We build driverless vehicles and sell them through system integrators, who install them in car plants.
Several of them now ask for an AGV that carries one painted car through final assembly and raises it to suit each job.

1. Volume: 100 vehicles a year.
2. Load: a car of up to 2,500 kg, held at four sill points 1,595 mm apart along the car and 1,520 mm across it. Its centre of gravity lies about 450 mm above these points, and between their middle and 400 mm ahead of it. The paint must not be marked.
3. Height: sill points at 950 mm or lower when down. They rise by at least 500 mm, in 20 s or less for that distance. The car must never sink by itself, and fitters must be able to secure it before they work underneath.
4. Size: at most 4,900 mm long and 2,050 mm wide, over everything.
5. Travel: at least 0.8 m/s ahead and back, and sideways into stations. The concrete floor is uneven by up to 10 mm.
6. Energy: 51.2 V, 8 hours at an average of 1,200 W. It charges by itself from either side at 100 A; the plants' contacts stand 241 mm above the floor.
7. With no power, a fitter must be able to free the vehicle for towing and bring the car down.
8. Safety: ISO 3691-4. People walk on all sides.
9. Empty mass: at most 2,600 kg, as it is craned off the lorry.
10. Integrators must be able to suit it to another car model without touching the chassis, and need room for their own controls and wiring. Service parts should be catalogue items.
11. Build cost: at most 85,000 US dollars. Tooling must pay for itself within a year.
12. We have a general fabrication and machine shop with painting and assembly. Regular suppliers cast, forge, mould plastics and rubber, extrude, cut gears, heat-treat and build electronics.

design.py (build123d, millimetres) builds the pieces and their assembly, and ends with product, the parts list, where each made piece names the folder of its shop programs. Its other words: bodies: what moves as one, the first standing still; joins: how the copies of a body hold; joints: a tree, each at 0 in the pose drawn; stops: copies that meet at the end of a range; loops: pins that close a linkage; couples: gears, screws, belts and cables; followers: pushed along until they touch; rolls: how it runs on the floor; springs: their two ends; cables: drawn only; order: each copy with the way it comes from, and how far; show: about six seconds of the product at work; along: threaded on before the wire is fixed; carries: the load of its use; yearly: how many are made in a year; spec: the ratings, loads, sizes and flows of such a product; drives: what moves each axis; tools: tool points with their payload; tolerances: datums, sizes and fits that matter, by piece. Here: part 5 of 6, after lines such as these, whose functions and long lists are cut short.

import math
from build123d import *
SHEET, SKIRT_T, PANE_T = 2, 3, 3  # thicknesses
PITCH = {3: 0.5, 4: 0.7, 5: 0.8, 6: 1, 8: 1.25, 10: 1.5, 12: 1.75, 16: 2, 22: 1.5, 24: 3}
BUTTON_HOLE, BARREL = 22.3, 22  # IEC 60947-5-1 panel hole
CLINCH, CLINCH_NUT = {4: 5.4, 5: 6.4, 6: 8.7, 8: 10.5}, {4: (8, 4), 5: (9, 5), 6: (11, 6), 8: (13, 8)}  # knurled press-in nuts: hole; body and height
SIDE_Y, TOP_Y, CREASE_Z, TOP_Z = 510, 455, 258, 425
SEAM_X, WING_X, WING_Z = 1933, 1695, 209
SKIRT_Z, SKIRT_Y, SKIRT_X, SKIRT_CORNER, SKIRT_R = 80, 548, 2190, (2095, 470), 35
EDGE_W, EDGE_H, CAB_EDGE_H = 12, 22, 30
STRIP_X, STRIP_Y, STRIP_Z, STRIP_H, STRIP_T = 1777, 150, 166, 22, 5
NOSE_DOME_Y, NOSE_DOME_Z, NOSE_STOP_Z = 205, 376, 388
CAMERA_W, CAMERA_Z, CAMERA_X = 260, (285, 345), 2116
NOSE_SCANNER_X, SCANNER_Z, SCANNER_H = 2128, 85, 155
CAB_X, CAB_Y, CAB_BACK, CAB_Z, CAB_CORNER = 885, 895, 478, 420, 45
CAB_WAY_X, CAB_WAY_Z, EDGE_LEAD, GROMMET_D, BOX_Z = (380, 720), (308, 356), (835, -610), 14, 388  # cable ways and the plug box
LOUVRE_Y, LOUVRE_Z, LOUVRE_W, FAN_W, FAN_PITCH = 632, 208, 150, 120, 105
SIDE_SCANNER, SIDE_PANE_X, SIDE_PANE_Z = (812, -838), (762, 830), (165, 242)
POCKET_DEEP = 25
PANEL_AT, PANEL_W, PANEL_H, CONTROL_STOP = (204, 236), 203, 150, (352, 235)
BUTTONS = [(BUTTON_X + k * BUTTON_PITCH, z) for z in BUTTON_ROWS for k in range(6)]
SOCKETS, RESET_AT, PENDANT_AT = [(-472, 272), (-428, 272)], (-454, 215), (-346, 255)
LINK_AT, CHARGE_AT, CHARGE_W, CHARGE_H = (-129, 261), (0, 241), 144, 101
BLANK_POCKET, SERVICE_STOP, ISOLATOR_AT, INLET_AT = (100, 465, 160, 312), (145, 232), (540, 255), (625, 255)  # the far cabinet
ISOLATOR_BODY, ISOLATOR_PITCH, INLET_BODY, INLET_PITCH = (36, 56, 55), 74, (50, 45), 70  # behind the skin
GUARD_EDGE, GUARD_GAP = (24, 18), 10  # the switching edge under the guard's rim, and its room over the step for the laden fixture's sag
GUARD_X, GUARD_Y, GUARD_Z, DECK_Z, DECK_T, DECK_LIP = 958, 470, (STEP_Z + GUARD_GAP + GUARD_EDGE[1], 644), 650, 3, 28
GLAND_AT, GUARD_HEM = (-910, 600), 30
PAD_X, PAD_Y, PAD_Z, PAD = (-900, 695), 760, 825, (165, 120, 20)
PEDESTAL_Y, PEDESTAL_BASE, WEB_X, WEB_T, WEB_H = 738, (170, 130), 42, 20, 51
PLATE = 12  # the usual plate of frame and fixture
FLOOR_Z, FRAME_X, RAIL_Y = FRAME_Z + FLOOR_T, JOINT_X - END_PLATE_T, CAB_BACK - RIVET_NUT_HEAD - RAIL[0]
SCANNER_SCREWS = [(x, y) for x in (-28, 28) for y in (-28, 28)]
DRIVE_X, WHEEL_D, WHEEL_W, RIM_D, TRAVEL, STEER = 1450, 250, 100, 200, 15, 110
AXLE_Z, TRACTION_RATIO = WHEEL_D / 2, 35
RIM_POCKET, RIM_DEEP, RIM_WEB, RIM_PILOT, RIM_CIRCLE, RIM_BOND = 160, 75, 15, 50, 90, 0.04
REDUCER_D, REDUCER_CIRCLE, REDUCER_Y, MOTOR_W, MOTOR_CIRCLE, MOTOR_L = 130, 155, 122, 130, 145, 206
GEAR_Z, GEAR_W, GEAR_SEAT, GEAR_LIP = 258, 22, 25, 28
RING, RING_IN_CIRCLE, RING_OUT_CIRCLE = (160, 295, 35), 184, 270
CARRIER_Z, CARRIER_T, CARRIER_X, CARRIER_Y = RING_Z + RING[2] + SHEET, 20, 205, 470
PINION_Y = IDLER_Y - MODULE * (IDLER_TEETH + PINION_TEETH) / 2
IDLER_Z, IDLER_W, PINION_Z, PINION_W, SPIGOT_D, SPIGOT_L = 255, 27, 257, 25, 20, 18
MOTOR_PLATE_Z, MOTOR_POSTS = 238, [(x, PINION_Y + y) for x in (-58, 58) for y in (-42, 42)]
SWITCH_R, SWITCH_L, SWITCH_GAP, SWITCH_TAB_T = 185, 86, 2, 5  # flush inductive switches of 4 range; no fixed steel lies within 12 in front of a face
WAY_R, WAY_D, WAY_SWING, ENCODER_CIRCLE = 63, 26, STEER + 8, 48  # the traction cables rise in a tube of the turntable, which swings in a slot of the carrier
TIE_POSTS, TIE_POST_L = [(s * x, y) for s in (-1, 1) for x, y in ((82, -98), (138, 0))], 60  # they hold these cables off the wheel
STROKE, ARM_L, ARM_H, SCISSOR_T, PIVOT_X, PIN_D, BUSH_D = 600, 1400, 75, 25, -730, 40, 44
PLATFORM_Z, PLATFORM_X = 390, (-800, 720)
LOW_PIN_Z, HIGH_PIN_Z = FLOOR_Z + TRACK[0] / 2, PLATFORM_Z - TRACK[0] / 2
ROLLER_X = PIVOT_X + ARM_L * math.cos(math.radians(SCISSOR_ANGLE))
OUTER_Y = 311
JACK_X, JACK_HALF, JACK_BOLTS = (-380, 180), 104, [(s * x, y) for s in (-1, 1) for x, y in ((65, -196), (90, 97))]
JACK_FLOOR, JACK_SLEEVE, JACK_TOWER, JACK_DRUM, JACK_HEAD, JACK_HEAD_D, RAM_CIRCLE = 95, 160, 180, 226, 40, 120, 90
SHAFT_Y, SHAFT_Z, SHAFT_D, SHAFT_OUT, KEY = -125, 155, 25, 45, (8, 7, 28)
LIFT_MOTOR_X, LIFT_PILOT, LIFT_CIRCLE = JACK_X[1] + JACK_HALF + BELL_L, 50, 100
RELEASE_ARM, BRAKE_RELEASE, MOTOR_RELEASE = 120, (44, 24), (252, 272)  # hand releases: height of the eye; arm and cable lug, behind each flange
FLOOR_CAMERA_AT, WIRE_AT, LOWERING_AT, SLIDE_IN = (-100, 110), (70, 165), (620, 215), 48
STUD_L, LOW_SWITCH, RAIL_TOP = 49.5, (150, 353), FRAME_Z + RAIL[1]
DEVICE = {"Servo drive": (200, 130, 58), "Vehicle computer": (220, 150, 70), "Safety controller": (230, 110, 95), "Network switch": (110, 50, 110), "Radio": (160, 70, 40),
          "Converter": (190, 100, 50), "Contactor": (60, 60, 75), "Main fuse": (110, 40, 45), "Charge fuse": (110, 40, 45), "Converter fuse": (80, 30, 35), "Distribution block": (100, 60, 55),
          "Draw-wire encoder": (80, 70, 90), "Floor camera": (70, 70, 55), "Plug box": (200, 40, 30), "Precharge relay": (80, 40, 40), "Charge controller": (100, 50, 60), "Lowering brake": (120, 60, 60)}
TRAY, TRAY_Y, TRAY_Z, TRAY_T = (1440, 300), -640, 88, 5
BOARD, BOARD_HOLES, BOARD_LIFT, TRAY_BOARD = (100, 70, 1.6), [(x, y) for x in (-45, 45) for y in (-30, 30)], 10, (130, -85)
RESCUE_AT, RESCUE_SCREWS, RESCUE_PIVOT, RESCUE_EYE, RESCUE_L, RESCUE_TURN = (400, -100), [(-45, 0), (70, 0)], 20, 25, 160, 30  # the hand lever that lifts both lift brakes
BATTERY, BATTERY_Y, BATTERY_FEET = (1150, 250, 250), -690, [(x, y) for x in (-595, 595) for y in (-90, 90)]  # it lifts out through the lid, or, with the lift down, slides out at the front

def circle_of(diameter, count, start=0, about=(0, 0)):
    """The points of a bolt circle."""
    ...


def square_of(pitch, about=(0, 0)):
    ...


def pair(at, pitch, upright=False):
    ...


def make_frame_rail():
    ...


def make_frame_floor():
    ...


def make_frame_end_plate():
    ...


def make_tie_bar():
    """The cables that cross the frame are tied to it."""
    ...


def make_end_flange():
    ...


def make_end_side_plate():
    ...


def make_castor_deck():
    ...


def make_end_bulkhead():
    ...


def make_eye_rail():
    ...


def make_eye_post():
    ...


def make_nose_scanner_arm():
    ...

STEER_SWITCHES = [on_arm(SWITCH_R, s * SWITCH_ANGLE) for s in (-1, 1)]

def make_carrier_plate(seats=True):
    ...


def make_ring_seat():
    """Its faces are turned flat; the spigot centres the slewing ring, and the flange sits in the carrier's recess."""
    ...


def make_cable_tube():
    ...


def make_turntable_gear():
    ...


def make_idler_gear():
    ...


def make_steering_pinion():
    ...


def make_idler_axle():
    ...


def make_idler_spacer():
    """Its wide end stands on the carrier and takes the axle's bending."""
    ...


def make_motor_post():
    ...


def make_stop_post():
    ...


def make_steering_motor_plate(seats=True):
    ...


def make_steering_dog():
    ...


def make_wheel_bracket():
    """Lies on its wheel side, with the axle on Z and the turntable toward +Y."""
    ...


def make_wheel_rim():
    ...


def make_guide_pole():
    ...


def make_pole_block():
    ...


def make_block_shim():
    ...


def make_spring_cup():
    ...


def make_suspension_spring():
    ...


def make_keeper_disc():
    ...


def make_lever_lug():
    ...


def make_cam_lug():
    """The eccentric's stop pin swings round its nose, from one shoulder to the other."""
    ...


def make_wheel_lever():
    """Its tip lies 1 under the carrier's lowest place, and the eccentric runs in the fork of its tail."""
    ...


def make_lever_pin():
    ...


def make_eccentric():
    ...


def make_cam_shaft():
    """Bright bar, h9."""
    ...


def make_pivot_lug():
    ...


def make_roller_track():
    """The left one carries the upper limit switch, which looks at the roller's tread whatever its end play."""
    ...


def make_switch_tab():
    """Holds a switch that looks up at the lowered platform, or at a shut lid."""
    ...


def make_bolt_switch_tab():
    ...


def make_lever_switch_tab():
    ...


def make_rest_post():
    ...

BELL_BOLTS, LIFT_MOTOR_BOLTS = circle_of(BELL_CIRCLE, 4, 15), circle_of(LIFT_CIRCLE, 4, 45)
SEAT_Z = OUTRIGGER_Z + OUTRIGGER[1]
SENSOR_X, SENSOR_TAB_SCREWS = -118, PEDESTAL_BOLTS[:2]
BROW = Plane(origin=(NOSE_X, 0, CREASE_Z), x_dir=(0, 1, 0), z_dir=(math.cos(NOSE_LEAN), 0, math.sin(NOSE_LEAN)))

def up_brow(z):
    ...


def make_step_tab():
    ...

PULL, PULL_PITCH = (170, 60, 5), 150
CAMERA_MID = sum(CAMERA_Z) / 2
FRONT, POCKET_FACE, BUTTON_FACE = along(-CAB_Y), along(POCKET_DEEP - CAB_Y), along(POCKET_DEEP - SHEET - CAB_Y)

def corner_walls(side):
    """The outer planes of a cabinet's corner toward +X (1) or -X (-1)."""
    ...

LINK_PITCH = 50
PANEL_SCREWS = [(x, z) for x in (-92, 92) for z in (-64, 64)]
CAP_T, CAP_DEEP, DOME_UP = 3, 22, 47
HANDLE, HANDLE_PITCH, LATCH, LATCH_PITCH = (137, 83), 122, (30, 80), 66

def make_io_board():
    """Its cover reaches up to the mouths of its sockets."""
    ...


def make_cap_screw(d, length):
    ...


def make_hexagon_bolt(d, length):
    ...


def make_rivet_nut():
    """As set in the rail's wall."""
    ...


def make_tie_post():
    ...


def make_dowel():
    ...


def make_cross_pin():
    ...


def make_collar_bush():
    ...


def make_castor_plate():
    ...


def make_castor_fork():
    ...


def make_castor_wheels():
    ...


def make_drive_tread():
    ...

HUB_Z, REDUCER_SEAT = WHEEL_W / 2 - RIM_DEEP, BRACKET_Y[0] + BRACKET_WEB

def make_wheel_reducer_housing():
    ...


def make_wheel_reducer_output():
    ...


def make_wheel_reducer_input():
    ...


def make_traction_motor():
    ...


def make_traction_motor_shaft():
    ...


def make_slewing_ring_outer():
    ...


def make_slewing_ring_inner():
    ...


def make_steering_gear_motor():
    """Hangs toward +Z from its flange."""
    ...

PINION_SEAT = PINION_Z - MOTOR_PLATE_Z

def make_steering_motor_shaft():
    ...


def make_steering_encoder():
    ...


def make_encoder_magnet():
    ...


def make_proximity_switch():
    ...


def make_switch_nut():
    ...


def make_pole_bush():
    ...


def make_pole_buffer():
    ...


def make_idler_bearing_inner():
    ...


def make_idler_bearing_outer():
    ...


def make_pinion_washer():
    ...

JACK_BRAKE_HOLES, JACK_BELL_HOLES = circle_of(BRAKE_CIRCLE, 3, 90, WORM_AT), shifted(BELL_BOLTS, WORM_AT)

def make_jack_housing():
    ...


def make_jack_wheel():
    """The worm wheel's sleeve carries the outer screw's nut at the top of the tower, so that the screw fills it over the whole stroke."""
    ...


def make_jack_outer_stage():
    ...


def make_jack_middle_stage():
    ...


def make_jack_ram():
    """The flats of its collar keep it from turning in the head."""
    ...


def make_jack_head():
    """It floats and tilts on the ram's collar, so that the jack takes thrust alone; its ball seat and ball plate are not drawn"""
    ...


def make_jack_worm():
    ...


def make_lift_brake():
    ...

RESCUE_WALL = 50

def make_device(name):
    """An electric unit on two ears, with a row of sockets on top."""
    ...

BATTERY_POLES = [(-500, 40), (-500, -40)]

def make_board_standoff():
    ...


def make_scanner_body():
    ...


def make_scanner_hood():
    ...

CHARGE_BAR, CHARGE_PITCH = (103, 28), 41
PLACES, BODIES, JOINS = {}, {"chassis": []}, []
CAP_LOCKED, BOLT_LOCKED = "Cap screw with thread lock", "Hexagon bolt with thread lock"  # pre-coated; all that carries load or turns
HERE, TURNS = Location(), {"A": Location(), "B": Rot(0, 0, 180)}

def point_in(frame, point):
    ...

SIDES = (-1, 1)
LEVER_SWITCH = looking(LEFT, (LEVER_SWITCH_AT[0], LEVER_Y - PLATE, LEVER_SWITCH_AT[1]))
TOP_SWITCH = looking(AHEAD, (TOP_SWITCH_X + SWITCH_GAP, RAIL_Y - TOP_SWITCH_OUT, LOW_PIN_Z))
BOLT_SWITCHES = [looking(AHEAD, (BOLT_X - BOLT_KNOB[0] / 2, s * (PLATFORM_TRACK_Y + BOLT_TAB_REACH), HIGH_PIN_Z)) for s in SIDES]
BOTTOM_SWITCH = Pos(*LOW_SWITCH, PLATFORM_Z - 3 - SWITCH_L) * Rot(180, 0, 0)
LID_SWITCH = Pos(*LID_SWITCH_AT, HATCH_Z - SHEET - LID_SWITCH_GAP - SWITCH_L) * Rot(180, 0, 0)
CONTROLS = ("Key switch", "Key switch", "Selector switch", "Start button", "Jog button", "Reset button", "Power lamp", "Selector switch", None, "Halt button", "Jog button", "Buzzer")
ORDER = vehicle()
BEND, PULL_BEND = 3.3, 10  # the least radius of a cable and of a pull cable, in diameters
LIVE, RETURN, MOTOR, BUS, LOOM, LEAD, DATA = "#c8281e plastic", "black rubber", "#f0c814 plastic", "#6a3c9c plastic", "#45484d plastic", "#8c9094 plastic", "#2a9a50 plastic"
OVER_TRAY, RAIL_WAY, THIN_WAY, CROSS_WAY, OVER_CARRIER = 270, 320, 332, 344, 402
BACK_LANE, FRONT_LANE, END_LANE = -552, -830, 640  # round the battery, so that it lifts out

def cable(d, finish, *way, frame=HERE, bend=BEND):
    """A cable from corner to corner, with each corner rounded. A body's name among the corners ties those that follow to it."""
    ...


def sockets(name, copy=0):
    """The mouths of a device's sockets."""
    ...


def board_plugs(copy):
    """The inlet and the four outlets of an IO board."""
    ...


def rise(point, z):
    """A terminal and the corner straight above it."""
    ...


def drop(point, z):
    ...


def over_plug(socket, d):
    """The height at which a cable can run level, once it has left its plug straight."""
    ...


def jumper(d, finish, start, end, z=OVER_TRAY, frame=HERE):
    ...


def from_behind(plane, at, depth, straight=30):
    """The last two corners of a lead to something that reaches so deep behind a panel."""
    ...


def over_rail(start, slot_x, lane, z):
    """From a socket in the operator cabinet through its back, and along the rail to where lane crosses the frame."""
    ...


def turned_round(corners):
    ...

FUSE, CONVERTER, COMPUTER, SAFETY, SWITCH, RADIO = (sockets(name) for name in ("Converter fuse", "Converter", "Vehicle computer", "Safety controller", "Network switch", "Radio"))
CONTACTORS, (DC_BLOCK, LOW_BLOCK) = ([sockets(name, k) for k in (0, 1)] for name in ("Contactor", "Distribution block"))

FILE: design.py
STEER_DRIVE, WHEEL_DRIVE, LIFT_DRIVE = (sockets("Servo drive", k) for k in (0, 1, 4))
PRECHARGE, LOWERING, CHARGE_CONTROL = sockets("Precharge relay"), sockets("Lowering brake"), [Vector(p) for p in turned_round(sockets("Charge controller"))]
NOSE_BOX, CABINET_BOX, END_BOARD, CABINET_BOARD = sockets("Plug box"), sockets("Plug box", 2), board_plugs(0), board_plugs(2)


def to_far_cabinet(d, finish, start, slot_x, lane, *rest):
    """A thin cable from the operator cabinet across the frame; rest lies in the far cabinet's own frame."""
    home = over_rail(start, slot_x, lane, THIN_WAY)
    (x, y, z), slot = home[-1], -END_LANE - 12 * lane
    cable(d, finish, *home, *turned_round([(-x, y, z), (slot, y, z), (slot, BACK_LANE, z), *rest]))


def supply():
    top, turn = SKIRT_Z + BATTERY[2], TURNS["B"]
    minus, plus = (Vector(x, BATTERY_Y + y, top + 15) for x, y in BATTERY_POLES)
    main, branch, near_port, inlet_port, far_port = ([Vector(p) for p in turned_round(row)] for row in (sockets("Main fuse"), sockets("Charge fuse"), *[sockets("Contactor", k) for k in (2, 3, 4)]))
    into, out_of = (Vector(ISOLATOR_AT[0] + x, 38 - CAB_Y, ISOLATOR_AT[1] + ISOLATOR_BODY[1] / 2) for x in (-9, 9))
    jumper(12, LIVE, plus, main[0], 402, turn)
    cable(12, LIVE, *rise(main[1], 295), (-630, -530, 295), (630, -530, 295), (630, -700, 370), (630, into.Y, 370), *drop(into, 370), frame=turn)
    for finish, lane, first, last in ((LIVE, 5, [*rise(out_of, 395), (690, -840, 395), (690, -600, CROSS_WAY)], CONTACTORS[0][0]),
                                      (RETURN, 3, [*rise(minus, 400), (-420, BACK_LANE, 400), (-280, BACK_LANE, CROSS_WAY), (660, BACK_LANE, CROSS_WAY)], DC_BLOCK[0])):
        home = over_rail(last, 0, lane, CROSS_WAY)
        (x, y, z), slot_x = home[-1], first[-1][0]
        cable(12, finish, *turned_round([*first, (slot_x, y, z), (-x, y, z)]), *home[::-1])
    cable(9, LIVE, *rise(out_of, 345), (branch[0].X, out_of.Y, 345), *drop(branch[0], 345), frame=turn)
    for k, port in enumerate((near_port, inlet_port, far_port)):
        jumper(9, LIVE, branch[1], port[2], 200 + 11 * k, turn)
        socket, y, z = CHARGE_CONTROL[5 - k], BACK_LANE + 5 * k, 236 + 6 * k
        cable(4, LEAD, *rise(socket, z), (socket.X, y, z), (port[1].X - 20, y, z), *drop(port[1], z), frame=turn)
    wake, feed, pilot = CHARGE_CONTROL[:3]
    cable(5, DATA, *rise(wake, 290), (-600, wake.Y, 290), (-600, wake.Y, 374), (-450, wake.Y, 374), *drop((-415, BATTERY_Y - 6, top + 10), 374), frame=turn)
    to_far_cabinet(5, LEAD, LOW_BLOCK[4], 483, 2.5, *drop(feed, THIN_WAY))
    x, z = INLET_AT[0], INLET_AT[1] + 16
    cable(6, LEAD, *rise(pilot, z), (pilot.X, BACK_LANE, z), (x, BACK_LANE, z), from_behind(FRONT, (x, z), INLET_BODY[1])[1], frame=turn)
    for (_, height), finish, side, z in zip(pair(CHARGE_AT, CHARGE_PITCH, True), (RETURN, LIVE), SIDES, (385, 397)):
        way = [(0, 20 - CAB_Y, height), (0, FRONT_LANE, height), (side * 70, FRONT_LANE, height), (side * 70, FRONT_LANE, z)]
        inlet = from_behind(FRONT, (INLET_AT[0] + side * 10, INLET_AT[1]), INLET_BODY[1], 30)[::-1]
        if finish == RETURN:
            cable(9, finish, *way, (-440, FRONT_LANE, z), *drop(minus + (5, 0, 0), z), frame=turn)
            cable(9, finish, *inlet, (inlet[1].X, inlet[1].Y, 409), (-460, inlet[1].Y, 409), *drop(minus - (5, 0, 0), 409), frame=turn)
            cable(9, finish, *way, (-400, FRONT_LANE, z), *drop(DC_BLOCK[0] - (0, 5, 0), z))
        else:
            cable(9, finish, *way, (620, FRONT_LANE, z), *drop(near_port[0], z), frame=turn)
            cable(9, finish, *inlet, *drop(inlet_port[0], INLET_AT[1]), frame=turn)
            x, lane, _ = over_rail(far_port[0], -470, 1, CROSS_WAY)[-1]
            cable(9, finish, *way, (-380, FRONT_LANE, z), (-470, -640, CROSS_WAY), (-470, lane, CROSS_WAY), (x, lane, CROSS_WAY),
                  *turned_round([(-x, lane, CROSS_WAY), (635, lane, CROSS_WAY), (635, -600, CROSS_WAY), *drop(far_port[0], CROSS_WAY)]))
    jumper(12, LIVE, CONTACTORS[0][2], CONTACTORS[1][0], 230)
    jumper(12, LIVE, CONTACTORS[1][2], DC_BLOCK[1], 250)
    jumper(5, LIVE, CONTACTORS[0][0], FUSE[0], 205)
    jumper(5, LIVE, FUSE[1], CONVERTER[0], 200)
    jumper(5, RETURN, DC_BLOCK[0], CONVERTER[1], 215)
    jumper(8, LOOM, CONVERTER[2], LOW_BLOCK[0], 235)
    jumper(14, RETURN, DC_BLOCK[4], LIFT_DRIVE[7], 230)
    for k, (outlet, user) in enumerate(((1, COMPUTER[0]), (2, SAFETY[0]), (3, SWITCH[4]), (3, RADIO[9]), (4, LIFT_DRIVE[9]))):
        jumper(5, LEAD, LOW_BLOCK[outlet], user, 247 + 7 * k)
    for k in (0, 2):
        jumper(5, LIVE, CONTACTORS[1][k], PRECHARGE[k], 200 + 4 * k)
    for k, (output, relay) in enumerate(zip((2, 13, 14), (*CONTACTORS, PRECHARGE))):
        jumper(4, LEAD, SAFETY[output], relay[1], 280 + 6 * k)


def control_cabinet():
    for start, end, z in ((COMPUTER[13], SWITCH[0], 260), (SAFETY[1], SWITCH[1], 250), (SWITCH[3], RADIO[0], 240)):
        jumper(6, DATA, start, end, z)
    jumper(7, BUS, SAFETY[3], LIFT_DRIVE[2], 298)
    jumper(7, BUS, COMPUTER[2], LIFT_DRIVE[8], 225)
    jumper(7, BUS, LIFT_DRIVE[6], CABINET_BOARD[0], 215)
    for at in SOCKETS:
        cable(6, DATA, *rise(SWITCH[2], 316), (at[0], -790, 316), (at[0], -790, at[1]), from_behind(POCKET_FACE, at, 20)[1])
    cable(7, DATA, *rise(COMPUTER[5], PANEL_AT[1]), *from_behind(POCKET_FACE, PANEL_AT, 45, 50))
    for name, at, depth in [(name, at, 47 - SHEET) for name, at in zip(CONTROLS, BUTTONS) if name] + [("Reset button", RESET_AT, 47), ("Pendant socket", PENDANT_AT, 20)]:
        start, (socket, z) = from_behind(POCKET_FACE, at, depth, 80 - depth), (SAFETY[10], 304) if name in ("Key switch", "Reset button", "Pendant socket") else (COMPUTER[4], 310)
        cable(3, LEAD, *start[::-1], (at[0], start[0].Y, z), *drop(socket, z))
    box = [(CABINET_BOX[0].X, BACK_LANE - 10, BOX_Z), CABINET_BOX[0]]
    cable(12, LOOM, *rise(SAFETY[6], BOX_Z), *box)
    home = over_rail(SAFETY[7], 560, 0, CROSS_WAY)
    x, y, z = home[-1]
    cable(12, LOOM, *home, *turned_round([(-x, y, z), (-560, y, z), (-560, box[0][1], z), (-400, box[0][1], BOX_Z), *box]))
    link, fan = from_behind(FRONT, LINK_AT, 0, 50), drop((14 - CAB_X, -LOUVRE_Y - 45, LOUVRE_Z + FAN_W / 2), 345)
    cable(5, DATA, *rise(COMPUTER[7], 322), (*tuple(link[0])[:2], 322), *link)
    to_far_cabinet(5, DATA, COMPUTER[8], 495, 0, (-END_LANE, link[0].Y, 415), (*tuple(link[0])[:2], 415), *link)
    to_far_cabinet(5, DATA, COMPUTER[9], 507, 0.5, (-500, BACK_LANE, 366), (-415, BACK_LANE, 366), *drop((-415, BATTERY_Y + 6, SKIRT_Z + BATTERY[2] + 10), 366))
    cable(4, LEAD, *rise(CABINET_BOARD[1], 325), (-600, fan[0][1], 325), (-700, fan[0][1], 345), *fan)
    to_far_cabinet(4, LEAD, CABINET_BOARD[2], 519, 1, (-700, fan[0][1], 345), *fan)
    for k, side in enumerate(SIDES):
        stud = [(side * 700, -715, 350), (side * 790, -715, 350), *[(side * p.X, p.Y, p.Z) for p in from_behind(corner_walls(1)["cap"], (0, DOME_UP), 20 - CAP_T)]]
        cable(5, RETURN, *rise(RADIO[1 + k], 358), *stud)
        to_far_cabinet(5, RETURN, RADIO[3 + k], 0, 1.5 + k / 2, *[(x, BACK_LANE, z) for x, z in ((-540, 356), (END_LANE, 356))] * (side > 0), *stud)


def cabinet_leads(end):
    turn, box = TURNS[end], CABINET_BOX
    bay = lambda k, side, z: [box[k], (box[k].X, BACK_LANE + k, BOX_Z), (side * 300, BACK_LANE + k, z), (side * END_LANE, BACK_LANE + k, z)]
    cable(7, LOOM, *bay(9, 1, BOX_Z), (700, -590, 350), (SIDE_SCANNER[0], -590, 350), (SIDE_SCANNER[0], -590, 215), (SIDE_SCANNER[0], SIDE_SCANNER[1] + 50, 215), frame=turn)
    cable(4, LEAD, *bay(8, 1, 397), (700, EDGE_LEAD[1], 350), (*EDGE_LEAD, 350), (*EDGE_LEAD, 60), (CAB_X - 9, EDGE_LEAD[1], 60), frame=turn)
    (x, z), y = CONTROL_STOP if end == "A" else SERVICE_STOP, POCKET_DEEP + 25 - CAB_Y
    cable(5, LEAD, *bay(6, 1, 415), (END_LANE, y, 415), *drop((x, y, z + 20), 415), frame=turn)
    tail = point_in(LID_SWITCH, (0, 0, 6))
    cable(4, LEAD, *bay(1, -1, BOX_Z), (tail[0], -640, 305), *drop(tail, 305), frame=turn)
    if end == "B":
        pilot = from_behind(FRONT, (INLET_AT[0] + 10, INLET_AT[1] + 16), INLET_BODY[1], 50)
        cable(4, LEAD, *bay(7, 1, 406), (pilot[0].X, pilot[0].Y, 406), *pilot, frame=turn)


def trunks(end):
    """From the operator cabinet over the rail, across the frame and through the window of the frame joint."""
    ahead, k = (1, 0) if end == "A" else (-1, 1)
    drive = lambda n, y, d, x: [(x, y, RAIL_WAY), (x, y, over_plug(WHEEL_DRIVE[n], d)), *drop(WHEEL_DRIVE[n], over_plug(WHEEL_DRIVE[n], d))]
    nose = lambda y, lane: [(1180, y, RAIL_WAY), (1250, y, OVER_CARRIER), (1250, lane, OVER_CARRIER), (1760, lane, OVER_CARRIER)]
    thick = ((14, RETURN, DC_BLOCK[3 - k], (600, 0)[k], 34, drive(7, 34, 14, 1115)),
             (7, BUS, SAFETY[(9, 4)[k]], (540, -560)[k], 20, drive(2, 20, 7, 1130)),
             (7, BUS, COMPUTER[(6, 1)[k]], (520, -590)[k], 10, drive(8, 10, 7, 1090)),
             (14, LOOM, SAFETY[(8, 5)[k]], (640, -660)[k], -34, [*nose(-34, -380), (NOSE_BOX[0].X, -200, OVER_CARRIER), *drop(NOSE_BOX[0], OVER_CARRIER)]))
    for lane, (d, finish, start, slot_x, y, rest) in enumerate(thick):
        home = over_rail(start, slot_x, 1.4 * lane, RAIL_WAY)
        cable(d, finish, *home, (home[-1][0], ahead * y, RAIL_WAY), *[(ahead * u, ahead * v, w) for u, v, w in rest])
    studs = [from_behind(BROW, (side * NOSE_DOME_Y, up_brow(NOSE_DOME_Z)), 20) for side in SIDES]
    thin = ((6, LEAD, LOW_BLOCK[5], (700, -620)[k], 0, drive(9, 0, 6, 1075)),
            (5, DATA, COMPUTER[10 + k], (688, -635)[k], -9, [*nose(-9, -356), (2060, -80, 392), (2060, -80, CAMERA_MID), (2060, 0, CAMERA_MID), (CAMERA_X, 0, CAMERA_MID)]),
            (5, RETURN, RADIO[5 + 2 * k], (0, -680)[k], -16, [*nose(-16, -362), (2030, -260, 398), *studs[0]]),
            (5, RETURN, RADIO[6 + 2 * k], (0, -695)[k], -23, [*nose(-23, -368), (2025, -240, 408), (2025, 150, 408), *studs[1]]))
    for lane, (d, finish, start, slot_x, y, rest) in enumerate(thin):
        home = over_rail(start, slot_x, 2.6 + 0.6 * lane, THIN_WAY)
        cable(d, finish, *home, (home[-1][0], ahead * y, THIN_WAY - 4), *[(ahead * u, ahead * v, w) for u, v, w in rest])


def end_leads(end):
    turn, box, carrier, steer = TURNS[end], NOSE_BOX, f"suspension {end}", f"steering {end}"
    links = ((9, RETURN, WHEEL_DRIVE[6], STEER_DRIVE[6], 80), (7, BUS, WHEEL_DRIVE[3], STEER_DRIVE[3], 68), (7, BUS, STEER_DRIVE[8], END_BOARD[0], 90),  # 48 V; CAN with 24 V, twice
             (7, BUS, WHEEL_DRIVE[1], STEER_DRIVE[9], 55))  # safety bus
    for d, finish, a, b, out in links:
        z = over_plug(a, d)
        cable(d, finish, *rise(a, z), (a.X + out, a.Y, z), (a.X + out, b.Y, z), *drop(b, z), frame=turn)
    plug_z = AXLE_Z + 0.6 * MOTOR_W
    for d, socket, side, share, z in ((12, WHEEL_DRIVE[5], 1, 0.3, 418), (8, WHEEL_DRIVE[4], -1, 0.55, 404)):
        x, wide, y, out = DRIVE_X + side * (10.5 - d / 2), DRIVE_X + side * (TIE_POSTS[-1][0] + 6 + d / 2), REDUCER_Y + 13 + share * (MOTOR_L - 13), side * 7
        loop = [(DRIVE_X + u, v + out, w) for u, v, w in ((-150, 290, z), (-62, 418, 345), (0, 432, 285), (62, 418, 345), (150, 290, z))]
        cable(d, MOTOR, *rise(socket, z), loop[0], carrier, *loop[1:], steer, (x, -WAY_R, z), (x, -WAY_R, plug_z), (wide, -WAY_R - 40, plug_z), (wide, y, plug_z), (DRIVE_X + side * 13, y, plug_z), frame=turn)
    for socket, share, k in ((STEER_DRIVE[5], 0.3, 0), (STEER_DRIVE[4], 0.55, 1)):
        z, y = MOTOR_PLATE_Z - 85 - share * 95, -335 - 12 * k
        cable(8, MOTOR, *rise(socket, over_plug(socket, 8)), (1215, y, over_plug(socket, 8)), (1300, y, 380), (1385, -455, 350 - 10 * k), carrier, (1545 - 12 * k, -455, 305 - 10 * k), (1545 - 12 * k, -410, z), (DRIVE_X, -390, z), (DRIVE_X, PINION_Y - 42, z), frame=turn)
    sensors = [(DRIVE_X + x, y, GEAR_Z + SWITCH_L + 8) for x, y in STEER_SWITCHES] + [(DRIVE_X, 0, CARRIER_Z + CARRIER_T + 22)]
    for socket, sensor in zip(STEER_DRIVE, sensors):
        z = over_plug(socket, 4)
        cable(4, LEAD, *rise(socket, z), (1195, socket.Y, z), carrier, (sensor[0], socket.Y, 378), *drop(sensor, 378), frame=turn)
    x, y, z = point_in(LEVER_SWITCH, (0, 0, 6))
    cable(4, LEAD, *rise(box[4], z), (x, y - 60, z), (x, y, z), frame=turn)
    for side, outlet, k in zip(SIDES, END_BOARD[1:], (0, 1)):
        x = STRIP_X + 90
        cable(4, LEAD, *rise(outlet, 436), (1190, outlet.Y + 8 * side, 436), (1190, side * 345, 436), (1260, side * 345, 420), (x, side * 345, 420), (x, side * 345, STRIP_Z), (x, side * SIDE_Y, STRIP_Z), frame=turn)
        x = WING_X + 45
        cable(4, LEAD, *rise(box[1 + k], 310), (box[1 + k].X, side * 260, 310), (box[1 + k].X, side * 260, 208), (x, side * 260, 208), (x, side * 470, 208), (x, side * 470, 58), (x, side * 512, 58), (x, side * 524, 67),
              (x, side * (SKIRT_Y - EDGE_W), 67), frame=turn)
        cable(4, LEAD, *[(u, side * v, 67) for u, v in ((x - 18, SKIRT_Y - EDGE_W), (x - 18, 518), (WING_X - 12, 518), (WING_X - 12, SKIRT_Y - EDGE_W))], frame=turn)
    cable(7, LOOM, *rise(box[3], 315), (box[3].X, -85, 315), (box[3].X, -85, 215), (box[3].X, 0, 215), (NOSE_SCANNER_X - 50, 0, 215), frame=turn)
    cable(5, LEAD, *rise(box[8], 340), *from_behind(BROW, (0, up_brow(NOSE_STOP_Z)), 47, 15), frame=turn)


def lift_leads():
    def to_floor(d, finish, start, slot_x, lane, z, y, *rest):
        home = over_rail(start, slot_x, lane, CROSS_WAY)
        x = home[-1][0]
        cable(d, finish, *home, (x, -290, CROSS_WAY), (x, -290, z), (x, y, z), *rest)

    plug_z, low = SHAFT_Z + 0.6 * MOTOR_W, FLOOR_Z + 5  # the thin leads lie on the floor plate, under the scissor's ties
    for d, socket, share, slot_x, lane, y in ((14, LIFT_DRIVE[5], 0.3, 640, 2, SHAFT_Y - 70), (8, LIFT_DRIVE[4], 0.55, 670, 3.2, SHAFT_Y - 50)):
        x = LIFT_MOTOR_X + 103 + share * 217
        to_floor(d, MOTOR, socket, slot_x, lane, plug_z, y, (x, y, plug_z), (x, SHAFT_Y - 13, plug_z))
    x = LIFT_MOTOR_X + 103 + 0.3 * 217
    cable(9, MOTOR, *rise(LOWERING[0], plug_z), (x, 0, plug_z), (x, SHAFT_Y + 13, plug_z))
    to_floor(4, LEAD, LIFT_DRIVE[0], 710, 4.5, 180, LOWERING[1].Y, *drop(LOWERING[1], 180))
    home, tail = over_rail(SAFETY[11], 690, 4.2, CROSS_WAY), point_in(BOTTOM_SWITCH, (0, 0, 6))
    cable(4, LEAD, *home, (home[-1][0], 240, CROSS_WAY), (home[-1][0], tail[1], 270), *drop(tail, 270))
    x, y, z = point_in(TOP_SWITCH, (0, 0, 6))
    to_floor(4, LEAD, LIFT_DRIVE[1], 702, 4.8, low, 175, (x - 45, 175, low), (x - 45, y, low), (x - 45, y, z), (x, y, z))
    eye_z, start_z = SHAFT_Z + RELEASE_ARM, TRAY_Z + TRAY_T + RESCUE_PIVOT + RESCUE_EYE
    to_motor = [(775, SHAFT_Y, eye_z), (LIFT_MOTOR_X + MOTOR_RELEASE[1] + 3, SHAFT_Y, eye_z)]
    to_brake = [(775, -265, CROSS_WAY), (705, -265, low), (-330, -265, low), (-400, -240, eye_z), (-400, SHAFT_Y, eye_z), (JACK_X[0] - JACK_HALF - BRAKE_RELEASE[1] + 3, SHAFT_Y, eye_z)]
    for s, rest in zip(SIDES, (to_motor, to_brake)):  # the rescue lever's pull cables
        x, y = 680 - 4 * s, TRAY_Y + RESCUE_AT[1] + 8 * s
        cable(5, RETURN, (RESCUE_AT[0] + RESCUE_WALL, y, start_z), (x, y, start_z), (x, y, CROSS_WAY), (x, -440, CROSS_WAY), (775, -350 + 4 * s, CROSS_WAY), *rest, bend=PULL_BEND)
    x, y = JACK_X[0] - JACK_HALF - 45, SHAFT_Y - 74
    to_floor(5, LEAD, SAFETY[12], -400, 0, low, y - 22, (x, y - 22, low), (x, y - 22, SHAFT_Z), (x, y, SHAFT_Z))
    for d, finish, start, slot_x, lane, device, x, y, z in ((5, BUS, LIFT_DRIVE[3], 580, 0.8, "Draw-wire encoder", 160, 165, 205), (6, DATA, COMPUTER[3], 605, 1.5, "Floor camera", -15, 122, 162)):
        to_floor(d, finish, start, slot_x, lane, low, y, (x, y, low), (x, y, z), *drop(sockets(device)[0], z))
    wire = (WIRE_AT[0], WIRE_AT[1] + 25)
    cable(1, "stainless steel", (*wire, FLOOR_Z + DEVICE["Draw-wire encoder"][2]), "lift", (*wire, PLATFORM_Z))
    hub_x, hub_z, foot = (PIVOT_X + ROLLER_X) / 2, (LOW_PIN_Z + HIGH_PIN_Z) / 2, PIVOT_X + 85
    (x, z), rim_y, rim_z = GLAND_AT, GUARD_Y - GUARD_EDGE[0], GUARD_Z[0] - GUARD_EDGE[1] / 2
    for s, switch in zip(SIDES, BOLT_SWITCHES):  # the leads of the body sensors, guard edges and service bolts follow the scissor's arms, round its middle pin
        sensor = (PAD_X[0] + SENSOR_X, s * PEDESTAL_Y, SEAT_Z + 2 * PLATE - 15)
        to_sensor = [(foot, s * 385, 372), (foot, s * 385, 540), (x, s * 400, 540), (x, s * 400, z), (x, s * 560, z), (*sensor[:2], z + 40), sensor]
        tail = Vector(point_in(switch, (0, 0, 6)))
        to_bolt = [(foot + 10, s * 376, 372), (foot + 10, s * 376, 410), (tail.X - 90, s * 376, 410), tail - (30, 0, 0), tail]
        for start, out, rest in ((CABINET_BOX[3], -6, to_bolt), (CABINET_BOX[5], 0, to_sensor), (CABINET_BOX[4], 6, [(foot, s * 391, rim_z), (foot, s * rim_y, rim_z)])):
            y, lane, inside = s * (OUTER_Y + SCISSOR_T + 10 + out), s * (out - BACK_LANE), s * (366 + out)
            cable(5, LEAD, (-s * start.X, -s * start.Y, BOX_Z), (-s * start.X, lane, BOX_Z), (-430, lane, BOX_Z), (-530, lane, CROSS_WAY), (-530, inside, CROSS_WAY), (foot - 10, s * 360, 200),
                  "inner arms", (foot, y, 135), (hub_x - 45, y, hub_z - 42), (hub_x + 50, y, hub_z - 42), "outer arms", (hub_x + 50, y, hub_z + 42), (hub_x - 45, y, hub_z + 42), (foot + 40, y, 328), "lift", *rest)
        cable(4, LEAD, "lift", *[(s * u, s * v, rim_z) for u, v in ((900, rim_y), (900, 420), (GUARD_X - GUARD_EDGE[0], 420))])


supply()
control_cabinet()
lift_leads()
for name in TURNS:
    cabinet_leads(name)
    trunks(name)
    end_leads(name)

# ======== What each piece is

BLUE, GREY, YELLOW, BLACK = "#1f55cc paint", "#9aa39f paint", "#f2c200 paint", "#202226 paint"
S355, DC01, CRMO, C45 = "structural steel S355", "steel DC01", "alloy steel 42CrMo4", "steel C45"
MADE = [
    (S355, BLUE, ["Frame rail", "Frame floor", "Frame end plate", "End flange", "End side plate", "Castor deck", "End bulkhead", "Eye rail", "Eye post", "Rest post", "Pivot lug", "Roller track", "Platform track",
                  "Cabinet floor", "Cabinet partition", "Skin tab", "Spanner holder", "Platform beam", "Jack plate", "Post pad", "Tie bar", "Switch tab", "Lid sill", "Latch keeper", "Lever lug", "Cam lug", "Bolt guide",
                  "Step tab", "Seam tab", "Deck tab", "Floor tab", "Bolt switch tab", "Lever switch tab"]),
    (S355, GREY, ["Cross tube", "Post shoe", "Fixture post", "Fixture beam", "Beam cap", "Outrigger beam", "Outrigger cap", "Outrigger foot", "Pedestal seat"]),
    (S355, YELLOW, ["Pedestal base", "Pedestal web", "Pedestal top"]),
    ("wear steel 450 HB", BLACK, ["Wheel lever"]),
    (C45, "zinc steel", ["Release hexagon", "Lever pin"]),
    (C45, "blackened steel", ["Cam shaft", "Eccentric"]),
    (S355, BLACK, ["Scissor arm", "Inner tie", "Outer tie", "Carrier plate", "Wheel bracket"]),
    (S355, "zinc steel", ["Steering motor plate", "Steering dog", "Pole block", "Wheel rim", "Keeper disc", "Sensor tab", "Motor post", "Stop post", "Idler spacer", "Spring cup", "Ring seat"]),
    ("mild steel S235", "zinc steel", ["Nose scanner arm", "Side scanner arm", "Mounting plate"]),
    (CRMO, "blackened steel", ["Turntable gear", "Idler gear", "Steering pinion", "Spanner", "Line shaft", "Service bolt"]),
    (CRMO, "ground steel", ["Idler axle", "Pivot pin"]),
    ("hardened shaft steel", "ground steel", ["Guide pole"]),
    (DC01, BLUE, ["Right side shell", "Left side shell", "Step cover", "Lid coaming", "End lid", "Rear lid rim", "Front lid rim", "Nose hatch", "Sensor cover", "Nose band", "Nose hood", "Camera pocket", "Release pocket", "Nose floor", "Slot wall", "Nose skirt", "Right side skirt", "Left side skirt",
                  "Operator skin", "Service skin", "Control pocket", "Socket pocket", "Blank pocket", "Right corner deck", "Left corner deck", "Cabinet plinth", "Cabinet back", "Button plate", "Side scanner cover"]),
    ("aluminium 5052-H32", BLUE, ["Cabinet lid"]),
    (DC01, GREY, ["Fixture deck", "Right guard side", "Left guard side", "Guard end", "Guard end plate"]),
    ("galvanised steel DX51D", "zinc steel", ["Block shim"]),
    ("spring steel", "#c0281e paint", ["Suspension spring"]),
    ("aluminium 6063-T6", "aluminium", ["Cable mast"]),
    ("PC", "clear", ["Guard pane", "End pane", "Nose scanner window", "Side scanner window"]),
    ("ABS", "#efe8d2 plastic", ["Corner cap"]),
    ("aluminium 6061-T6", "aluminium", ["Cable tube", "Bell housing"]),
    ("TPU", "#2e1c1a plastic", ["Sill pad"]),
    ("TPU", "black plastic", ["Skirt pad"]),
]


def tapped(d, points, z0, z1, male=False, pitch=None):
    return [{"male": male, "d": d, "pitch": pitch or PITCH[d], "from": [x, y, z0], "to": [x, y, z1]} for x, y in points]


def bought(name, finish, grams, *threads, material=None):
    return {"bought": name, "finish": finish, "grams": grams, **({"threads": sum(threads, [])} if threads else {}), **({"material": material} if material else {})}


MIDDLE, DARK, STEEL = [(0, 0)], "black plastic", "ground steel"
NECK = tapped(BARREL, MIDDLE, -20, 0, True)
CASTOR = "twin-wheel swivel castor 150 x 50, trail 75, polyurethane, 1700 kg, plate 175 x 140"
REDUCER = "planetary wheel reducer 35:1, 400 N m, output on two opposed taper roller bearings, lip seal"
TRACTION = "servo motor 48 V 1.5 kW 3000 rpm 4.8 N m, flange 130, spring brake 5 N m, safety encoder, IP65"
STEERING = "servo gear motor 48 V 400 W 3000 rpm, planetary reducer 50:1, 60 N m, encoder, IP65"
LIFTING = "servo gear motor 48 V 2 kW 3000 rpm, planetary reducer 5:1, 30 N m, spring brake 10 N m with hand release, hexagon for a crank, absolute encoder"
SLEWING = "bolted crossed roller bearing 160 x 295 x 35, static 173 kN"
JACK = "three-stage telescopic ball screw jack 125, 80 and 40 x 20, with worm gearbox 40:6 and floating head (8 mm, 3 degrees), 40 kN, stroke 630, 3 mm a turn"
ROLLER, BRAKE = "stud track roller KR62, sealed, static 38 kN", "spring-applied holding brake 32 N m, 24 V 40 W, keyed hub 25, with hand release"
RESCUE = "hand lever with return spring and two pull cables, for the release of two brakes"
SCANNER, HINGE = "safety laser scanner 275 degrees, 24 V 7 W", "torque hinge 54 x 54, 5 N m, with a stop at 95 degrees"
CATCH = "flush lever latch 30 x 80 with sprung pawl, which stays back while the lever is out"
STOP, PANEL, CHARGER = "emergency stop mushroom 40 mm with yellow disc, latching, two channels", "touch panel 7 inch, 24 V 10 W", "charging contact plate, two poles, 100 A"
BOUGHT = {
    "Dowel": {"bought": "ISO2338 12x30"},
    "Cross pin": {"bought": "ISO2338 8x40"},
    "Bolt ring": {"bought": "ORING 24x3"},
    "Set screw with thread lock": {"bought": "ISO4026 M6x12"},
    "Idler bearing inner": {"bought": "BEARING 6004"},
    "Idler bearing outer": {"bought": "BEARING 6004"},
    "Lifting eye": bought("eye bolt DIN580 M24, 1800 kg, steel C15E, zinc-plated", "#b5a36a paint", 809, tapped(24, MIDDLE, -36, 0, True), material="forged steel C15E"),
    "Castor plate": bought(CASTOR, "zinc steel", 3000, material="steel"),
    "Castor fork": bought(CASTOR, "zinc steel", 4800, material="steel"),
    "Castor wheels": bought(CASTOR, "#8a4a22 plastic", 8200, material="cast iron with polyurethane tread"),
    "Drive tread": bought("bonded tread 250 x 100 on 200, polyurethane 93 Shore A, 1600 kg", "#8a4a22 plastic", 2200, material="polyurethane"),
    "Wheel reducer housing": bought(REDUCER, "blackened steel", 8500, tapped(8, circle_of(MOTOR_CIRCLE, 4, 45), REDUCER_Y, REDUCER_Y - 14), material="steel"),

    "Wheel reducer output": bought(REDUCER, STEEL, 3100, tapped(10, circle_of(RIM_CIRCLE, 8), HUB_Z, HUB_Z + 14.8), material="steel"),
    "Wheel reducer input": bought(REDUCER, STEEL, 700, material="steel"),
    "Traction motor": bought(TRACTION, BLACK, 8200, material="aluminium"),
    "Traction motor shaft": bought(TRACTION, STEEL, 500, material="steel"),
    "Slewing ring outer": bought(SLEWING, STEEL, 6546, material="bearing steel"),
    "Slewing ring inner": bought(SLEWING, STEEL, 4854, tapped(10, circle_of(RING_IN_CIRCLE, 12), RING[2], 0), material="bearing steel"),
    "Steering gear motor": bought(STEERING, BLACK, 4300, tapped(6, circle_of(72, 4, 45), 0, 12), material="steel"),
    "Steering motor shaft": bought(STEERING, STEEL, 300, tapped(8, MIDDLE, PINION_SEAT + PINION_W - 0.5, PINION_SEAT + PINION_W - 19.5), material="steel"),
    "Steering encoder": bought("absolute magnetic safety encoder 14 bit, two channels, PL d, CANopen Safety, 24 V", "aluminium", 180),
    "Encoder magnet": bought("encoder magnet in an M10 screw", "stainless steel", 24, tapped(10, MIDDLE, -16, 0, True)),
    "Proximity switch": bought("inductive proximity switch M12, flush, 24 V, 4 mm", "nickel", 40, tapped(12, MIDDLE, -SWITCH_L, 0, True, 1)),
    "Lid switch": bought("inductive safety switch M12, two channels, 24 V, 4 mm on any metal", "nickel", 45, tapped(12, MIDDLE, -SWITCH_L, 0, True, 1)),
    "Safety switch": bought("inductive safety switch M12, flush, two channels, PL d, 24 V, 4 mm on steel", "nickel", 45, tapped(12, MIDDLE, -SWITCH_L, 0, True, 1)),
    "Switch nut": bought("lock nut M12 x 1", "nickel", 4, tapped(12, MIDDLE, 0, 4, pitch=1), material="brass"),
    "Pole bush": bought("wrapped composite bush 30 x 34 x 30", "bronze", 46, material="steel, bronze and PTFE"),
    "Pole buffer": bought("polyurethane buffer ring 40 x 30.5 x 12", "#d9a520 plastic", 8, material="polyurethane"),
    "Pinion washer": bought("large washer ISO 7093 M8", "zinc steel", 6, material="steel"),
    "Mast washer": bought("heavy washer DIN 6340 M6, for slots", "blackened steel", 5, material="steel"),
    "Pivot bush": bought("PTFE-lined collar bush, bore 40, outside 44, 26 long", "bronze", 62, material="steel, bronze and PTFE"),
    "Pivot shims": bought("pack of shim washers DIN 988 40 x 50", STEEL, 16, material="steel"),
    "Collar bush": bought("PTFE-lined collar bush, bore 25, outside 28, 11.5 long", "bronze", 16, material="steel, bronze and PTFE"),
    "Track roller stud": bought(ROLLER, STEEL, 360, tapped(24, MIDDLE, -STUD_L, 25 - STUD_L, True, 1.5), material="bearing steel"),
    "Roller nut": {"bought": "ISO4032 M24x1.5"},
    "Track roller ring": bought(ROLLER, STEEL, 440, material="bearing steel"),
    "Jack housing": bought(JACK, "#50565c paint", 32000, *[[{"male": False, "d": d, "pitch": PITCH[d], "from": [s * JACK_HALF, y, z], "to": [s * (JACK_HALF - deep), y, z]} for y, z in points]
                                                           for d, s, deep, points in ((6, -1, 14, JACK_BRAKE_HOLES), (8, 1, 15, JACK_BELL_HOLES))], material="ductile iron"),
    "Jack worm": bought(JACK, STEEL, 2000, material="steel"),
    "Jack wheel": bought(JACK, "bronze", 18500, material="steel and bronze"),
    "Jack outer stage": bought(JACK, STEEL, 13700, material="steel"),
    "Jack middle stage": bought(JACK, STEEL, 7200, material="steel"),
    "Jack ram": bought(JACK, STEEL, 3500, material="steel"),
    "Jack head": bought(JACK, STEEL, 2500, tapped(12, circle_of(RAM_CIRCLE, 4, 45), JACK_HEAD, JACK_HEAD - 17), material="steel"),
    "Shaft coupling": bought("jaw coupling with clamp hubs and keyways, bores 25, 60 N m", "aluminium", 330, material="aluminium"),
    "Shaft key": bought("parallel key DIN 6885 A 8 x 7 x 28", STEEL, 12, material="steel C45"),
    "Lift gear motor": bought(LIFTING, BLACK, 17000, tapped(8, LIFT_MOTOR_BOLTS, 0, 16), material="steel"),
    "Lift motor shaft": bought(LIFTING, STEEL, 420, material="steel"),
    "Lift brake": bought(BRAKE, "zinc steel", 4300, material="steel"),
    "Lift brake hub": bought(BRAKE, STEEL, 800, material="steel"),
    "Rescue lever base": bought(RESCUE, "zinc steel", 430, material="steel"),
    "Rescue lever": bought(RESCUE, "#d8201c plastic", 150, material="steel"),
    "Lowering brake": bought("dynamic brake unit for a servo motor: normally closed contactor, coil 24 V, and three resistors 0.2 ohm, 200 W", "aluminium", 900),
    "Rest buffer": bought("polyurethane buffer 34 x 15 with stud M8", "#d9a520 plastic", 30, tapped(8, MIDDLE, -20, 0, True), material="polyurethane"),
    "Servo drive": bought("servo drive 48 V, 50 A, 120 A peak, CANopen, 24 V logic, safety bus with safe stop, speed and position, brake output", BLACK, 1500),
    "Vehicle computer": bought("fanless vehicle computer 24 V 40 W, Ethernet, USB, four CAN ports and digital inputs", "aluminium", 2400),
    "Safety controller": bought("safety controller 24 V 10 W, two-channel inputs, two-pole outputs 2 A, safety bus, speed monitor", "#f2c200 plastic", 900),
    "Network switch": bought("Ethernet switch, 12 ports, 24 V 6 W", "#50565c paint", 550),
    "Radio": bought("wireless client 24 V 6 W, with eight coaxial sockets for outside antennas", "#d8d8d4 plastic", 300),
    "Converter": bought("DC/DC converter 48 V to 24 V, 500 W", "aluminium", 1100),
    "Contactor": bought("DC contactor 200 A 80 V, normally open, coil 24 V, with mirror contact", DARK, 450),
    "Precharge relay": bought("precharge relay 10 A 80 V, normally open, coil 24 V, with a 22 ohm resistor in series", DARK, 140),
    "Charge controller": bought("programmable relay module, CAN, pilot input, three outputs 2 A with feedback, two decoupled 24 V supply inputs", "grey plastic", 250),
    "Main fuse": bought("fuse 200 A 80 V in its holder", DARK, 180),
    "Charge fuse": bought("fuse 125 A 80 V in its holder", DARK, 180),
    "Converter fuse": bought("fuse 20 A 80 V in its holder", DARK, 60),
    "Distribution block": bought("fused distribution block, two poles, 200 A", "grey plastic", 420),
    "Draw-wire encoder": bought("draw-wire absolute encoder 1250 mm, CANopen, 24 V", "aluminium", 600),
    "Floor camera": bought("floor code camera 24 V 6 W", "#2a8a4a plastic", 200),
    "Plug box": bought("passive plug box for nine leads and one loom, 24 V, IP67", "#f2c200 plastic", 350),
    "Battery": bought("lithium iron phosphate battery 51.2 V 230 Ah with protection board (BMS) and thermistors", "#3a3d42 paint", 125000),
    "IO board": bought("CANopen I/O module on a board 100 x 70, 24 V, four outputs 1 A", "green plastic", 60),
    "Board standoff": bought("hexagon standoff M3 x 10, male and female", "brass", 2, tapped(3, MIDDLE, -6, 0, True), tapped(3, MIDDLE, BOARD_LIFT, BOARD_LIFT - 7), material="brass"),
    "Plate spacer": bought("spacer sleeve 14 x 6.4 x 8", "zinc steel", 8, material="steel"),
    "Scanner body": bought(SCANNER, "#f2c200 plastic", 650, tapped(5, SCANNER_SCREWS, SCANNER_H, SCANNER_H - 12), material="aluminium"),
    "Scanner hood": bought(SCANNER, DARK, 500),
    "Depth camera": bought("depth camera, USB 5 V 3 W", DARK, 75, tapped(4, pair((0, 0), 60), 0, 7), material="aluminium"),
    "Panel nut": bought("panel nut M22 x 1.5", "nickel", 12, tapped(BARREL, MIDDLE, 0, -6), material="brass"),
    "Contact block": bought("contact block with fixing ring for 22 mm controls, 24 V", "grey plastic", 30, tapped(BARREL, MIDDLE, 0, -20)),
    "Button bezel": bought("bezel with legend plate for 22 mm controls", "#c9ccd0 plastic", 6),
    "Start button": bought("industrial push button 22 mm, momentary, flush, green", "#10a050 plastic", 18, NECK),
    "Halt button": bought("industrial push button 22 mm, momentary, flush, red", "#d8201c plastic", 18, NECK),
    "Jog button": bought("industrial push button 22 mm, momentary, flush, black", DARK, 18, NECK),
    "Reset button": bought("industrial push button 22 mm, momentary, flush, blue, lit 24 V", "#6ab4e8 plastic", 18, NECK),
    "Power lamp": bought("pilot lamp 22 mm, white, 24 V", "white plastic", 16, NECK),
    "Buzzer": bought("panel buzzer 22 mm, 24 V", "#b0b2b0 plastic", 16, NECK),
    "Selector switch": bought("selector switch 22 mm, two positions", DARK, 22, NECK),
    "Key switch": bought("key selector switch 22 mm", DARK, 45, NECK),
    "Blanking plug": bought("blanking plug 22 mm", DARK, 8, NECK),
    "Stop button collar": bought(STOP, "#f2c200 plastic", 22, NECK),
    "Stop button head": bought(STOP, "#d8201c plastic", 14),
    "Dome antenna": bought("dome antenna 2.4 and 5 GHz, 88 mm, stud M22", "white plastic", 120, NECK),
    "Service socket": bought("panel socket for Ethernet or USB, 22 mm, with cap", DARK, 25, NECK),
    "Pendant socket": bought("hand pendant socket with bridging plug, 24 V", DARK, 150, NECK),
    "Battery isolator": bought("battery isolator switch 250 A 60 V", DARK, 260, tapped(4, pair((0, 0), ISOLATOR_PITCH, True), 0, 10)),
    "Charging inlet": bought("manual charging inlet 120 A, with flap, two pilot contacts that open first and two auxiliary contacts for 24 V", DARK, 300, tapped(4, square_of(INLET_PITCH), 0, 10)),
    "Cable gland": bought("cable gland M22 for 5 to 8 mm", "#c9ccd0 plastic", 14, NECK),
    "Body sensor": bought("inductive body-present sensor, head 40, range 20 mm, 24 V", "stainless steel", 260, NECK),
    "Touch panel": bought(PANEL, DARK, 750, tapped(4, PANEL_SCREWS, 0, 8)),
    "Touch screen": bought(PANEL, "#a8d8f4 plastic", 40),
    "Charging plate": bought(CHARGER, DARK, 170),
    "Charging bar": bought(CHARGER, "copper", 200, tapped(10, MIDDLE, -20, 0, True), material="copper"),
    **{f"Clinch nut M{d}": bought(f"self-clinching nut M{d}, {height} high, with knurled shank, for sheet from 1.5 mm", "zinc steel", round(0.006 * (body ** 2 - d ** 2) * (height + 0.5), 1),
                                  tapped(d, MIDDLE, -1.4, height), material="steel") for d, (body, height) in CLINCH_NUT.items()},
    "Rivet nut": bought("blind rivet nut M10, flat head, sheet 3.5-6, steel", "zinc steel", 11.4, tapped(10, MIDDLE, -7.9, -17.9), material="steel") | {"set": True},
    "Floor grommet": bought("grommet for a 14 mm hole and a 4 mm lead", "black rubber", 2, material="rubber EPDM"),
    "Hexagon grommet": bought("sealing grommet for a 50 mm hole and a 44 mm shaft", "black rubber", 7, material="rubber EPDM"),
    "Tie post": bought("hexagon spacer post 10 x 60 with stud M6", "zinc steel", 43, tapped(6, MIDDLE, -10, 0, True), material="steel"),
    "Cable entry frame": bought("edge grommet strip for 3 mm sheet, 760 long", "black rubber", 28, material="rubber EPDM"),
    "Lid seal": bought("self-adhesive hollow D seal 10 x 5.5, 40 N a metre", "black rubber", 25, material="foam EPDM"),
    "Lid washer": bought("self-adhesive sealing washer 12 x 5.5 x 1.2", "black rubber", 0.15, material="rubber EPDM"),
    "Terminal nut": {"bought": "ISO4032 M10"},
    "Optical link": bought("optical data transmitter 8 bit, 24 V", DARK, 90, tapped(4, pair((0, 0), LINK_PITCH, True), 0, 8)),
    "Filter louvre": bought("filter louvre 150 x 150, IP54", "#c8c8c2 plastic", 220, tapped(4, square_of(FAN_PITCH), 0, 10)),
    "Cabinet fan": bought("fan 120 x 25, 24 V 4 W", DARK, 160),
    "Fan guard": bought("wire finger guard for a 120 fan", "chrome", 35, material="steel"),
    "Lid latch": bought(CATCH, DARK, 70, tapped(4, pair((0, 0), LATCH_PITCH, True), 0, 5), material="zinc"),
    "Latch pawl": bought(CATCH, "zinc steel", 7, material="zinc"),
    "Lid handle": bought("recessed handle 137 x 83", "#8e9296 paint", 260, tapped(4, pair((0, 0), HANDLE_PITCH), 0, 5), material="aluminium"),
    "Lid pull": bought("flush folding pull 170 x 60", "stainless steel", 240, tapped(4, pair((0, 0), PULL_PITCH), 0, 5), material="stainless steel"),
    "Hinge frame leaf": bought(HINGE, BLUE, 38, material="steel"),
    "Hinge lid leaf": bought(HINGE, BLUE, 30, material="steel"),
    "Light strip": bought("flexible LED light strip 22 x 5, 24 V 10 W, self-adhesive", "#e4eeff plastic", 90, material="silicone"),
    "Nose safety edge": bought("safety switching edge 24 x 22, made to length, for the nose", "black rubber", 850, material="rubber EPDM"),
    "Side safety edge": bought("safety switching edge 24 x 22, 815 long", "black rubber", 350, material="rubber EPDM"),
    "Guard side edge": bought("safety switching edge 24 x 18, 1864 long", "#9aa39f plastic", 620, material="rubber EPDM"),
    "Guard end edge": bought("safety switching edge 24 x 18, 940 long", "#9aa39f plastic", 310, material="rubber EPDM"),
    "Cabinet safety edge": bought("safety switching edge 24 x 30, made to length, for the cabinet", "black rubber", 1300, material="rubber EPDM"),
}
STANDARDS = {"Cap screw": "ISO4762", CAP_LOCKED: "ISO4762", "Button screw": "ISO7380", BOLT_LOCKED: "ISO4017"}
PIECES = {name: {"folder": name.lower().replace(" ", "_"), "material": material, "finish": finish} for material, finish, names in MADE for name in names} | BOUGHT
PIECES |= {name: {"bought": f"{STANDARDS[kind]} {size}"} for name in PLACES for kind, _, size in [name.rpartition(" ")] if kind in STANDARDS}


def copies(name, piece):
    return [place * piece for place in PLACES[name]]


if __name__ == "__main__":
    assembly = Compound(children=[
        *copies("Frame floor", make_frame_floor()),  # Frame floor
        *copies("Frame rail", make_frame_rail()),  # Frame rail
        *copies("Frame end plate", make_frame_end_plate()),  # Frame end plate
        *copies("Tie bar", make_tie_bar()),  # Tie bar
        *copies("Roller track", make_roller_track()),  # Roller track
        *copies("Pivot lug", make_pivot_lug()),  # Pivot lug
        *copies("Lever switch tab", make_lever_switch_tab()),  # Lever switch tab
        *copies("Bolt switch tab", make_bolt_switch_tab()),  # Bolt switch tab
        *copies("Rest post", make_rest_post()),  # Rest post
        *copies("Switch tab", make_switch_tab()),  # Switch tab
        *copies("Rivet nut", make_rivet_nut()),  # Rivet nut
        *copies("End flange", make_end_flange()),  # End flange
        *copies("Castor deck", make_castor_deck()),  # Castor deck
        *copies("End side plate", make_end_side_plate()),  # End side plate
        *copies("End bulkhead", make_end_bulkhead()),  # End bulkhead
        *copies("Step tab", make_step_tab()),  # Step tab
        *copies("Eye post", make_eye_post()),  # Eye post
        *copies("Eye rail", make_eye_rail()),  # Eye rail
        *copies("Lever lug", make_lever_lug()),  # Lever lug
        *copies("Cam lug", make_cam_lug()),  # Cam lug
        *copies("Cap screw with thread lock M16x35", make_cap_screw(16, 35)),  # Cap screw with thread lock M16x35
        *copies("Dowel", make_dowel()),  # Dowel
        *copies("Castor plate", make_castor_plate()),  # Castor plate
        *copies("Castor fork", make_castor_fork()),  # Castor fork
        *copies("Castor wheels", make_castor_wheels()),  # Castor wheels
        *copies("Hexagon bolt with thread lock M12x25", make_hexagon_bolt(12, 25)),  # Hexagon bolt with thread lock M12x25
        *copies("Wheel bracket", make_wheel_bracket()),  # Wheel bracket
        *copies("Wheel reducer housing", make_wheel_reducer_housing()),  # Wheel reducer housing
        *copies("Wheel reducer output", make_wheel_reducer_output()),  # Wheel reducer output
        *copies("Wheel reducer input", make_wheel_reducer_input()),  # Wheel reducer input
        *copies("Cap screw with thread lock M8x30", make_cap_screw(8, 30)),  # Cap screw with thread lock M8x30
        *copies("Traction motor", make_traction_motor()),  # Traction motor
        *copies("Traction motor shaft", make_traction_motor_shaft()),  # Traction motor shaft
        *copies("Cap screw with thread lock M8x25", make_cap_screw(8, 25)),  # Cap screw with thread lock M8x25
        *copies("Wheel rim", make_wheel_rim()),  # Wheel rim
        *copies("Drive tread", make_drive_tread()),  # Drive tread
        *copies("Cap screw with thread lock M10x25", make_cap_screw(10, 25)),  # Cap screw with thread lock M10x25
        *copies("Turntable gear", make_turntable_gear()),  # Turntable gear
        *copies("Steering dog", make_steering_dog()),  # Steering dog
        *copies("Cable tube", make_cable_tube()),  # Cable tube
        *copies("Tie post", make_tie_post()),  # Tie post
        *copies("Encoder magnet", make_encoder_magnet()),  # Encoder magnet
        *copies("Cap screw with thread lock M10x30", make_cap_screw(10, 30)),  # Cap screw with thread lock M10x30
        *copies("Slewing ring outer", make_slewing_ring_outer()),  # Slewing ring outer
        *copies("Slewing ring inner", make_slewing_ring_inner()),  # Slewing ring inner
        *copies("Cap screw with thread lock M10x45", make_cap_screw(10, 45)),  # Cap screw with thread lock M10x45
        *copies("Ring seat", make_ring_seat()),  # Ring seat
        *copies("Carrier plate", make_carrier_plate()),  # Carrier plate
        *copies("Steering encoder", make_steering_encoder()),  # Steering encoder
        *copies("Cap screw M4x12", make_cap_screw(4, 12)),  # Cap screw M4x12
        *copies("Proximity switch", make_proximity_switch()),  # Proximity switch
        *copies("Switch nut", make_switch_nut()),  # Switch nut
        *copies("Stop post", make_stop_post()),  # Stop post
        *copies("Cap screw with thread lock M12x40", make_cap_screw(12, 40)),  # Cap screw with thread lock M12x40
        *copies("Idler gear", make_idler_gear()),  # Idler gear
        *copies("Idler bearing outer", make_idler_bearing_outer()),  # Idler bearing outer
        *copies("Idler bearing inner", make_idler_bearing_inner()),  # Idler bearing inner
        *copies("Idler axle", make_idler_axle()),  # Idler axle
        *copies("Idler spacer", make_idler_spacer()),  # Idler spacer
        *copies("Keeper disc", make_keeper_disc()),  # Keeper disc
        *copies("Cap screw with thread lock M12x30", make_cap_screw(12, 30)),  # Cap screw with thread lock M12x30
        *copies("Steering motor plate", make_steering_motor_plate()),  # Steering motor plate
        *copies("Steering gear motor", make_steering_gear_motor()),  # Steering gear motor
        *copies("Steering motor shaft", make_steering_motor_shaft()),  # Steering motor shaft
        *copies("Cap screw with thread lock M6x20", make_cap_screw(6, 20)),  # Cap screw with thread lock M6x20
        *copies("Steering pinion", make_steering_pinion()),  # Steering pinion
        *copies("Pinion washer", make_pinion_washer()),  # Pinion washer
        *copies("Cap screw with thread lock M8x16", make_cap_screw(8, 16)),  # Cap screw with thread lock M8x16
        *copies("Motor post", make_motor_post()),  # Motor post
        *copies("Cap screw with thread lock M10x110", make_cap_screw(10, 110)),  # Cap screw with thread lock M10x110
        *copies("Guide pole", make_guide_pole()),  # Guide pole
        *copies("Pole block", make_pole_block()),  # Pole block
        *copies("Pole bush", make_pole_bush()),  # Pole bush
        *copies("Pole buffer", make_pole_buffer()),  # Pole buffer
        *copies("Spring cup", make_spring_cup()),  # Spring cup
        *copies("Suspension spring", make_suspension_spring()),  # Suspension spring
        *copies("Cap screw with thread lock M12x35", make_cap_screw(12, 35)),  # Cap screw with thread lock M12x35
        *copies("Block shim", make_block_shim()),  # Block shim
        *copies("Cap screw with thread lock M10x100", make_cap_screw(10, 100)),  # Cap screw with thread lock M10x100
        *copies("Servo drive", make_device("Servo drive")),  # Servo drive
        *copies("Cap screw M5x10", make_cap_screw(5, 10)),  # Cap screw M5x10
        *copies("Board standoff", make_board_standoff()),  # Board standoff
        *copies("IO board", make_io_board()),  # IO board
        *copies("Cap screw M3x6", make_cap_screw(3, 6)),  # Cap screw M3x6
        *copies("Nose scanner arm", make_nose_scanner_arm()),  # Nose scanner arm
        *copies("Scanner body", make_scanner_body()),  # Scanner body
        *copies("Scanner hood", make_scanner_hood()),  # Scanner hood
        *copies("Cap screw M5x16", make_cap_screw(5, 16)),  # Cap screw M5x16
        *copies("Plug box", make_device("Plug box")),  # Plug box
        *copies("Collar bush", make_collar_bush()),  # Collar bush
        *copies("Wheel lever", make_wheel_lever()),  # Wheel lever
        *copies("Lever pin", make_lever_pin()),  # Lever pin
        *copies("Cap screw with thread lock M12x25", make_cap_screw(12, 25)),  # Cap screw with thread lock M12x25
        *copies("Eccentric", make_eccentric()),  # Eccentric
        *copies("Cross pin", make_cross_pin()),  # Cross pin
        *copies("Cam shaft", make_cam_shaft()),  # Cam shaft
        *copies("Jack housing", make_jack_housing()),  # Jack housing
        *copies("Jack worm", make_jack_worm()),  # Jack worm
        *copies("Jack outer stage", make_jack_outer_stage()),  # Jack outer stage
        *copies("Jack middle stage", make_jack_middle_stage()),  # Jack middle stage
        *copies("Jack ram", make_jack_ram()),  # Jack ram
        *copies("Jack head", make_jack_head()),  # Jack head
        *copies("Jack wheel", make_jack_wheel()),  # Jack wheel
        *copies("Lift brake", make_lift_brake()),  # Lift brake
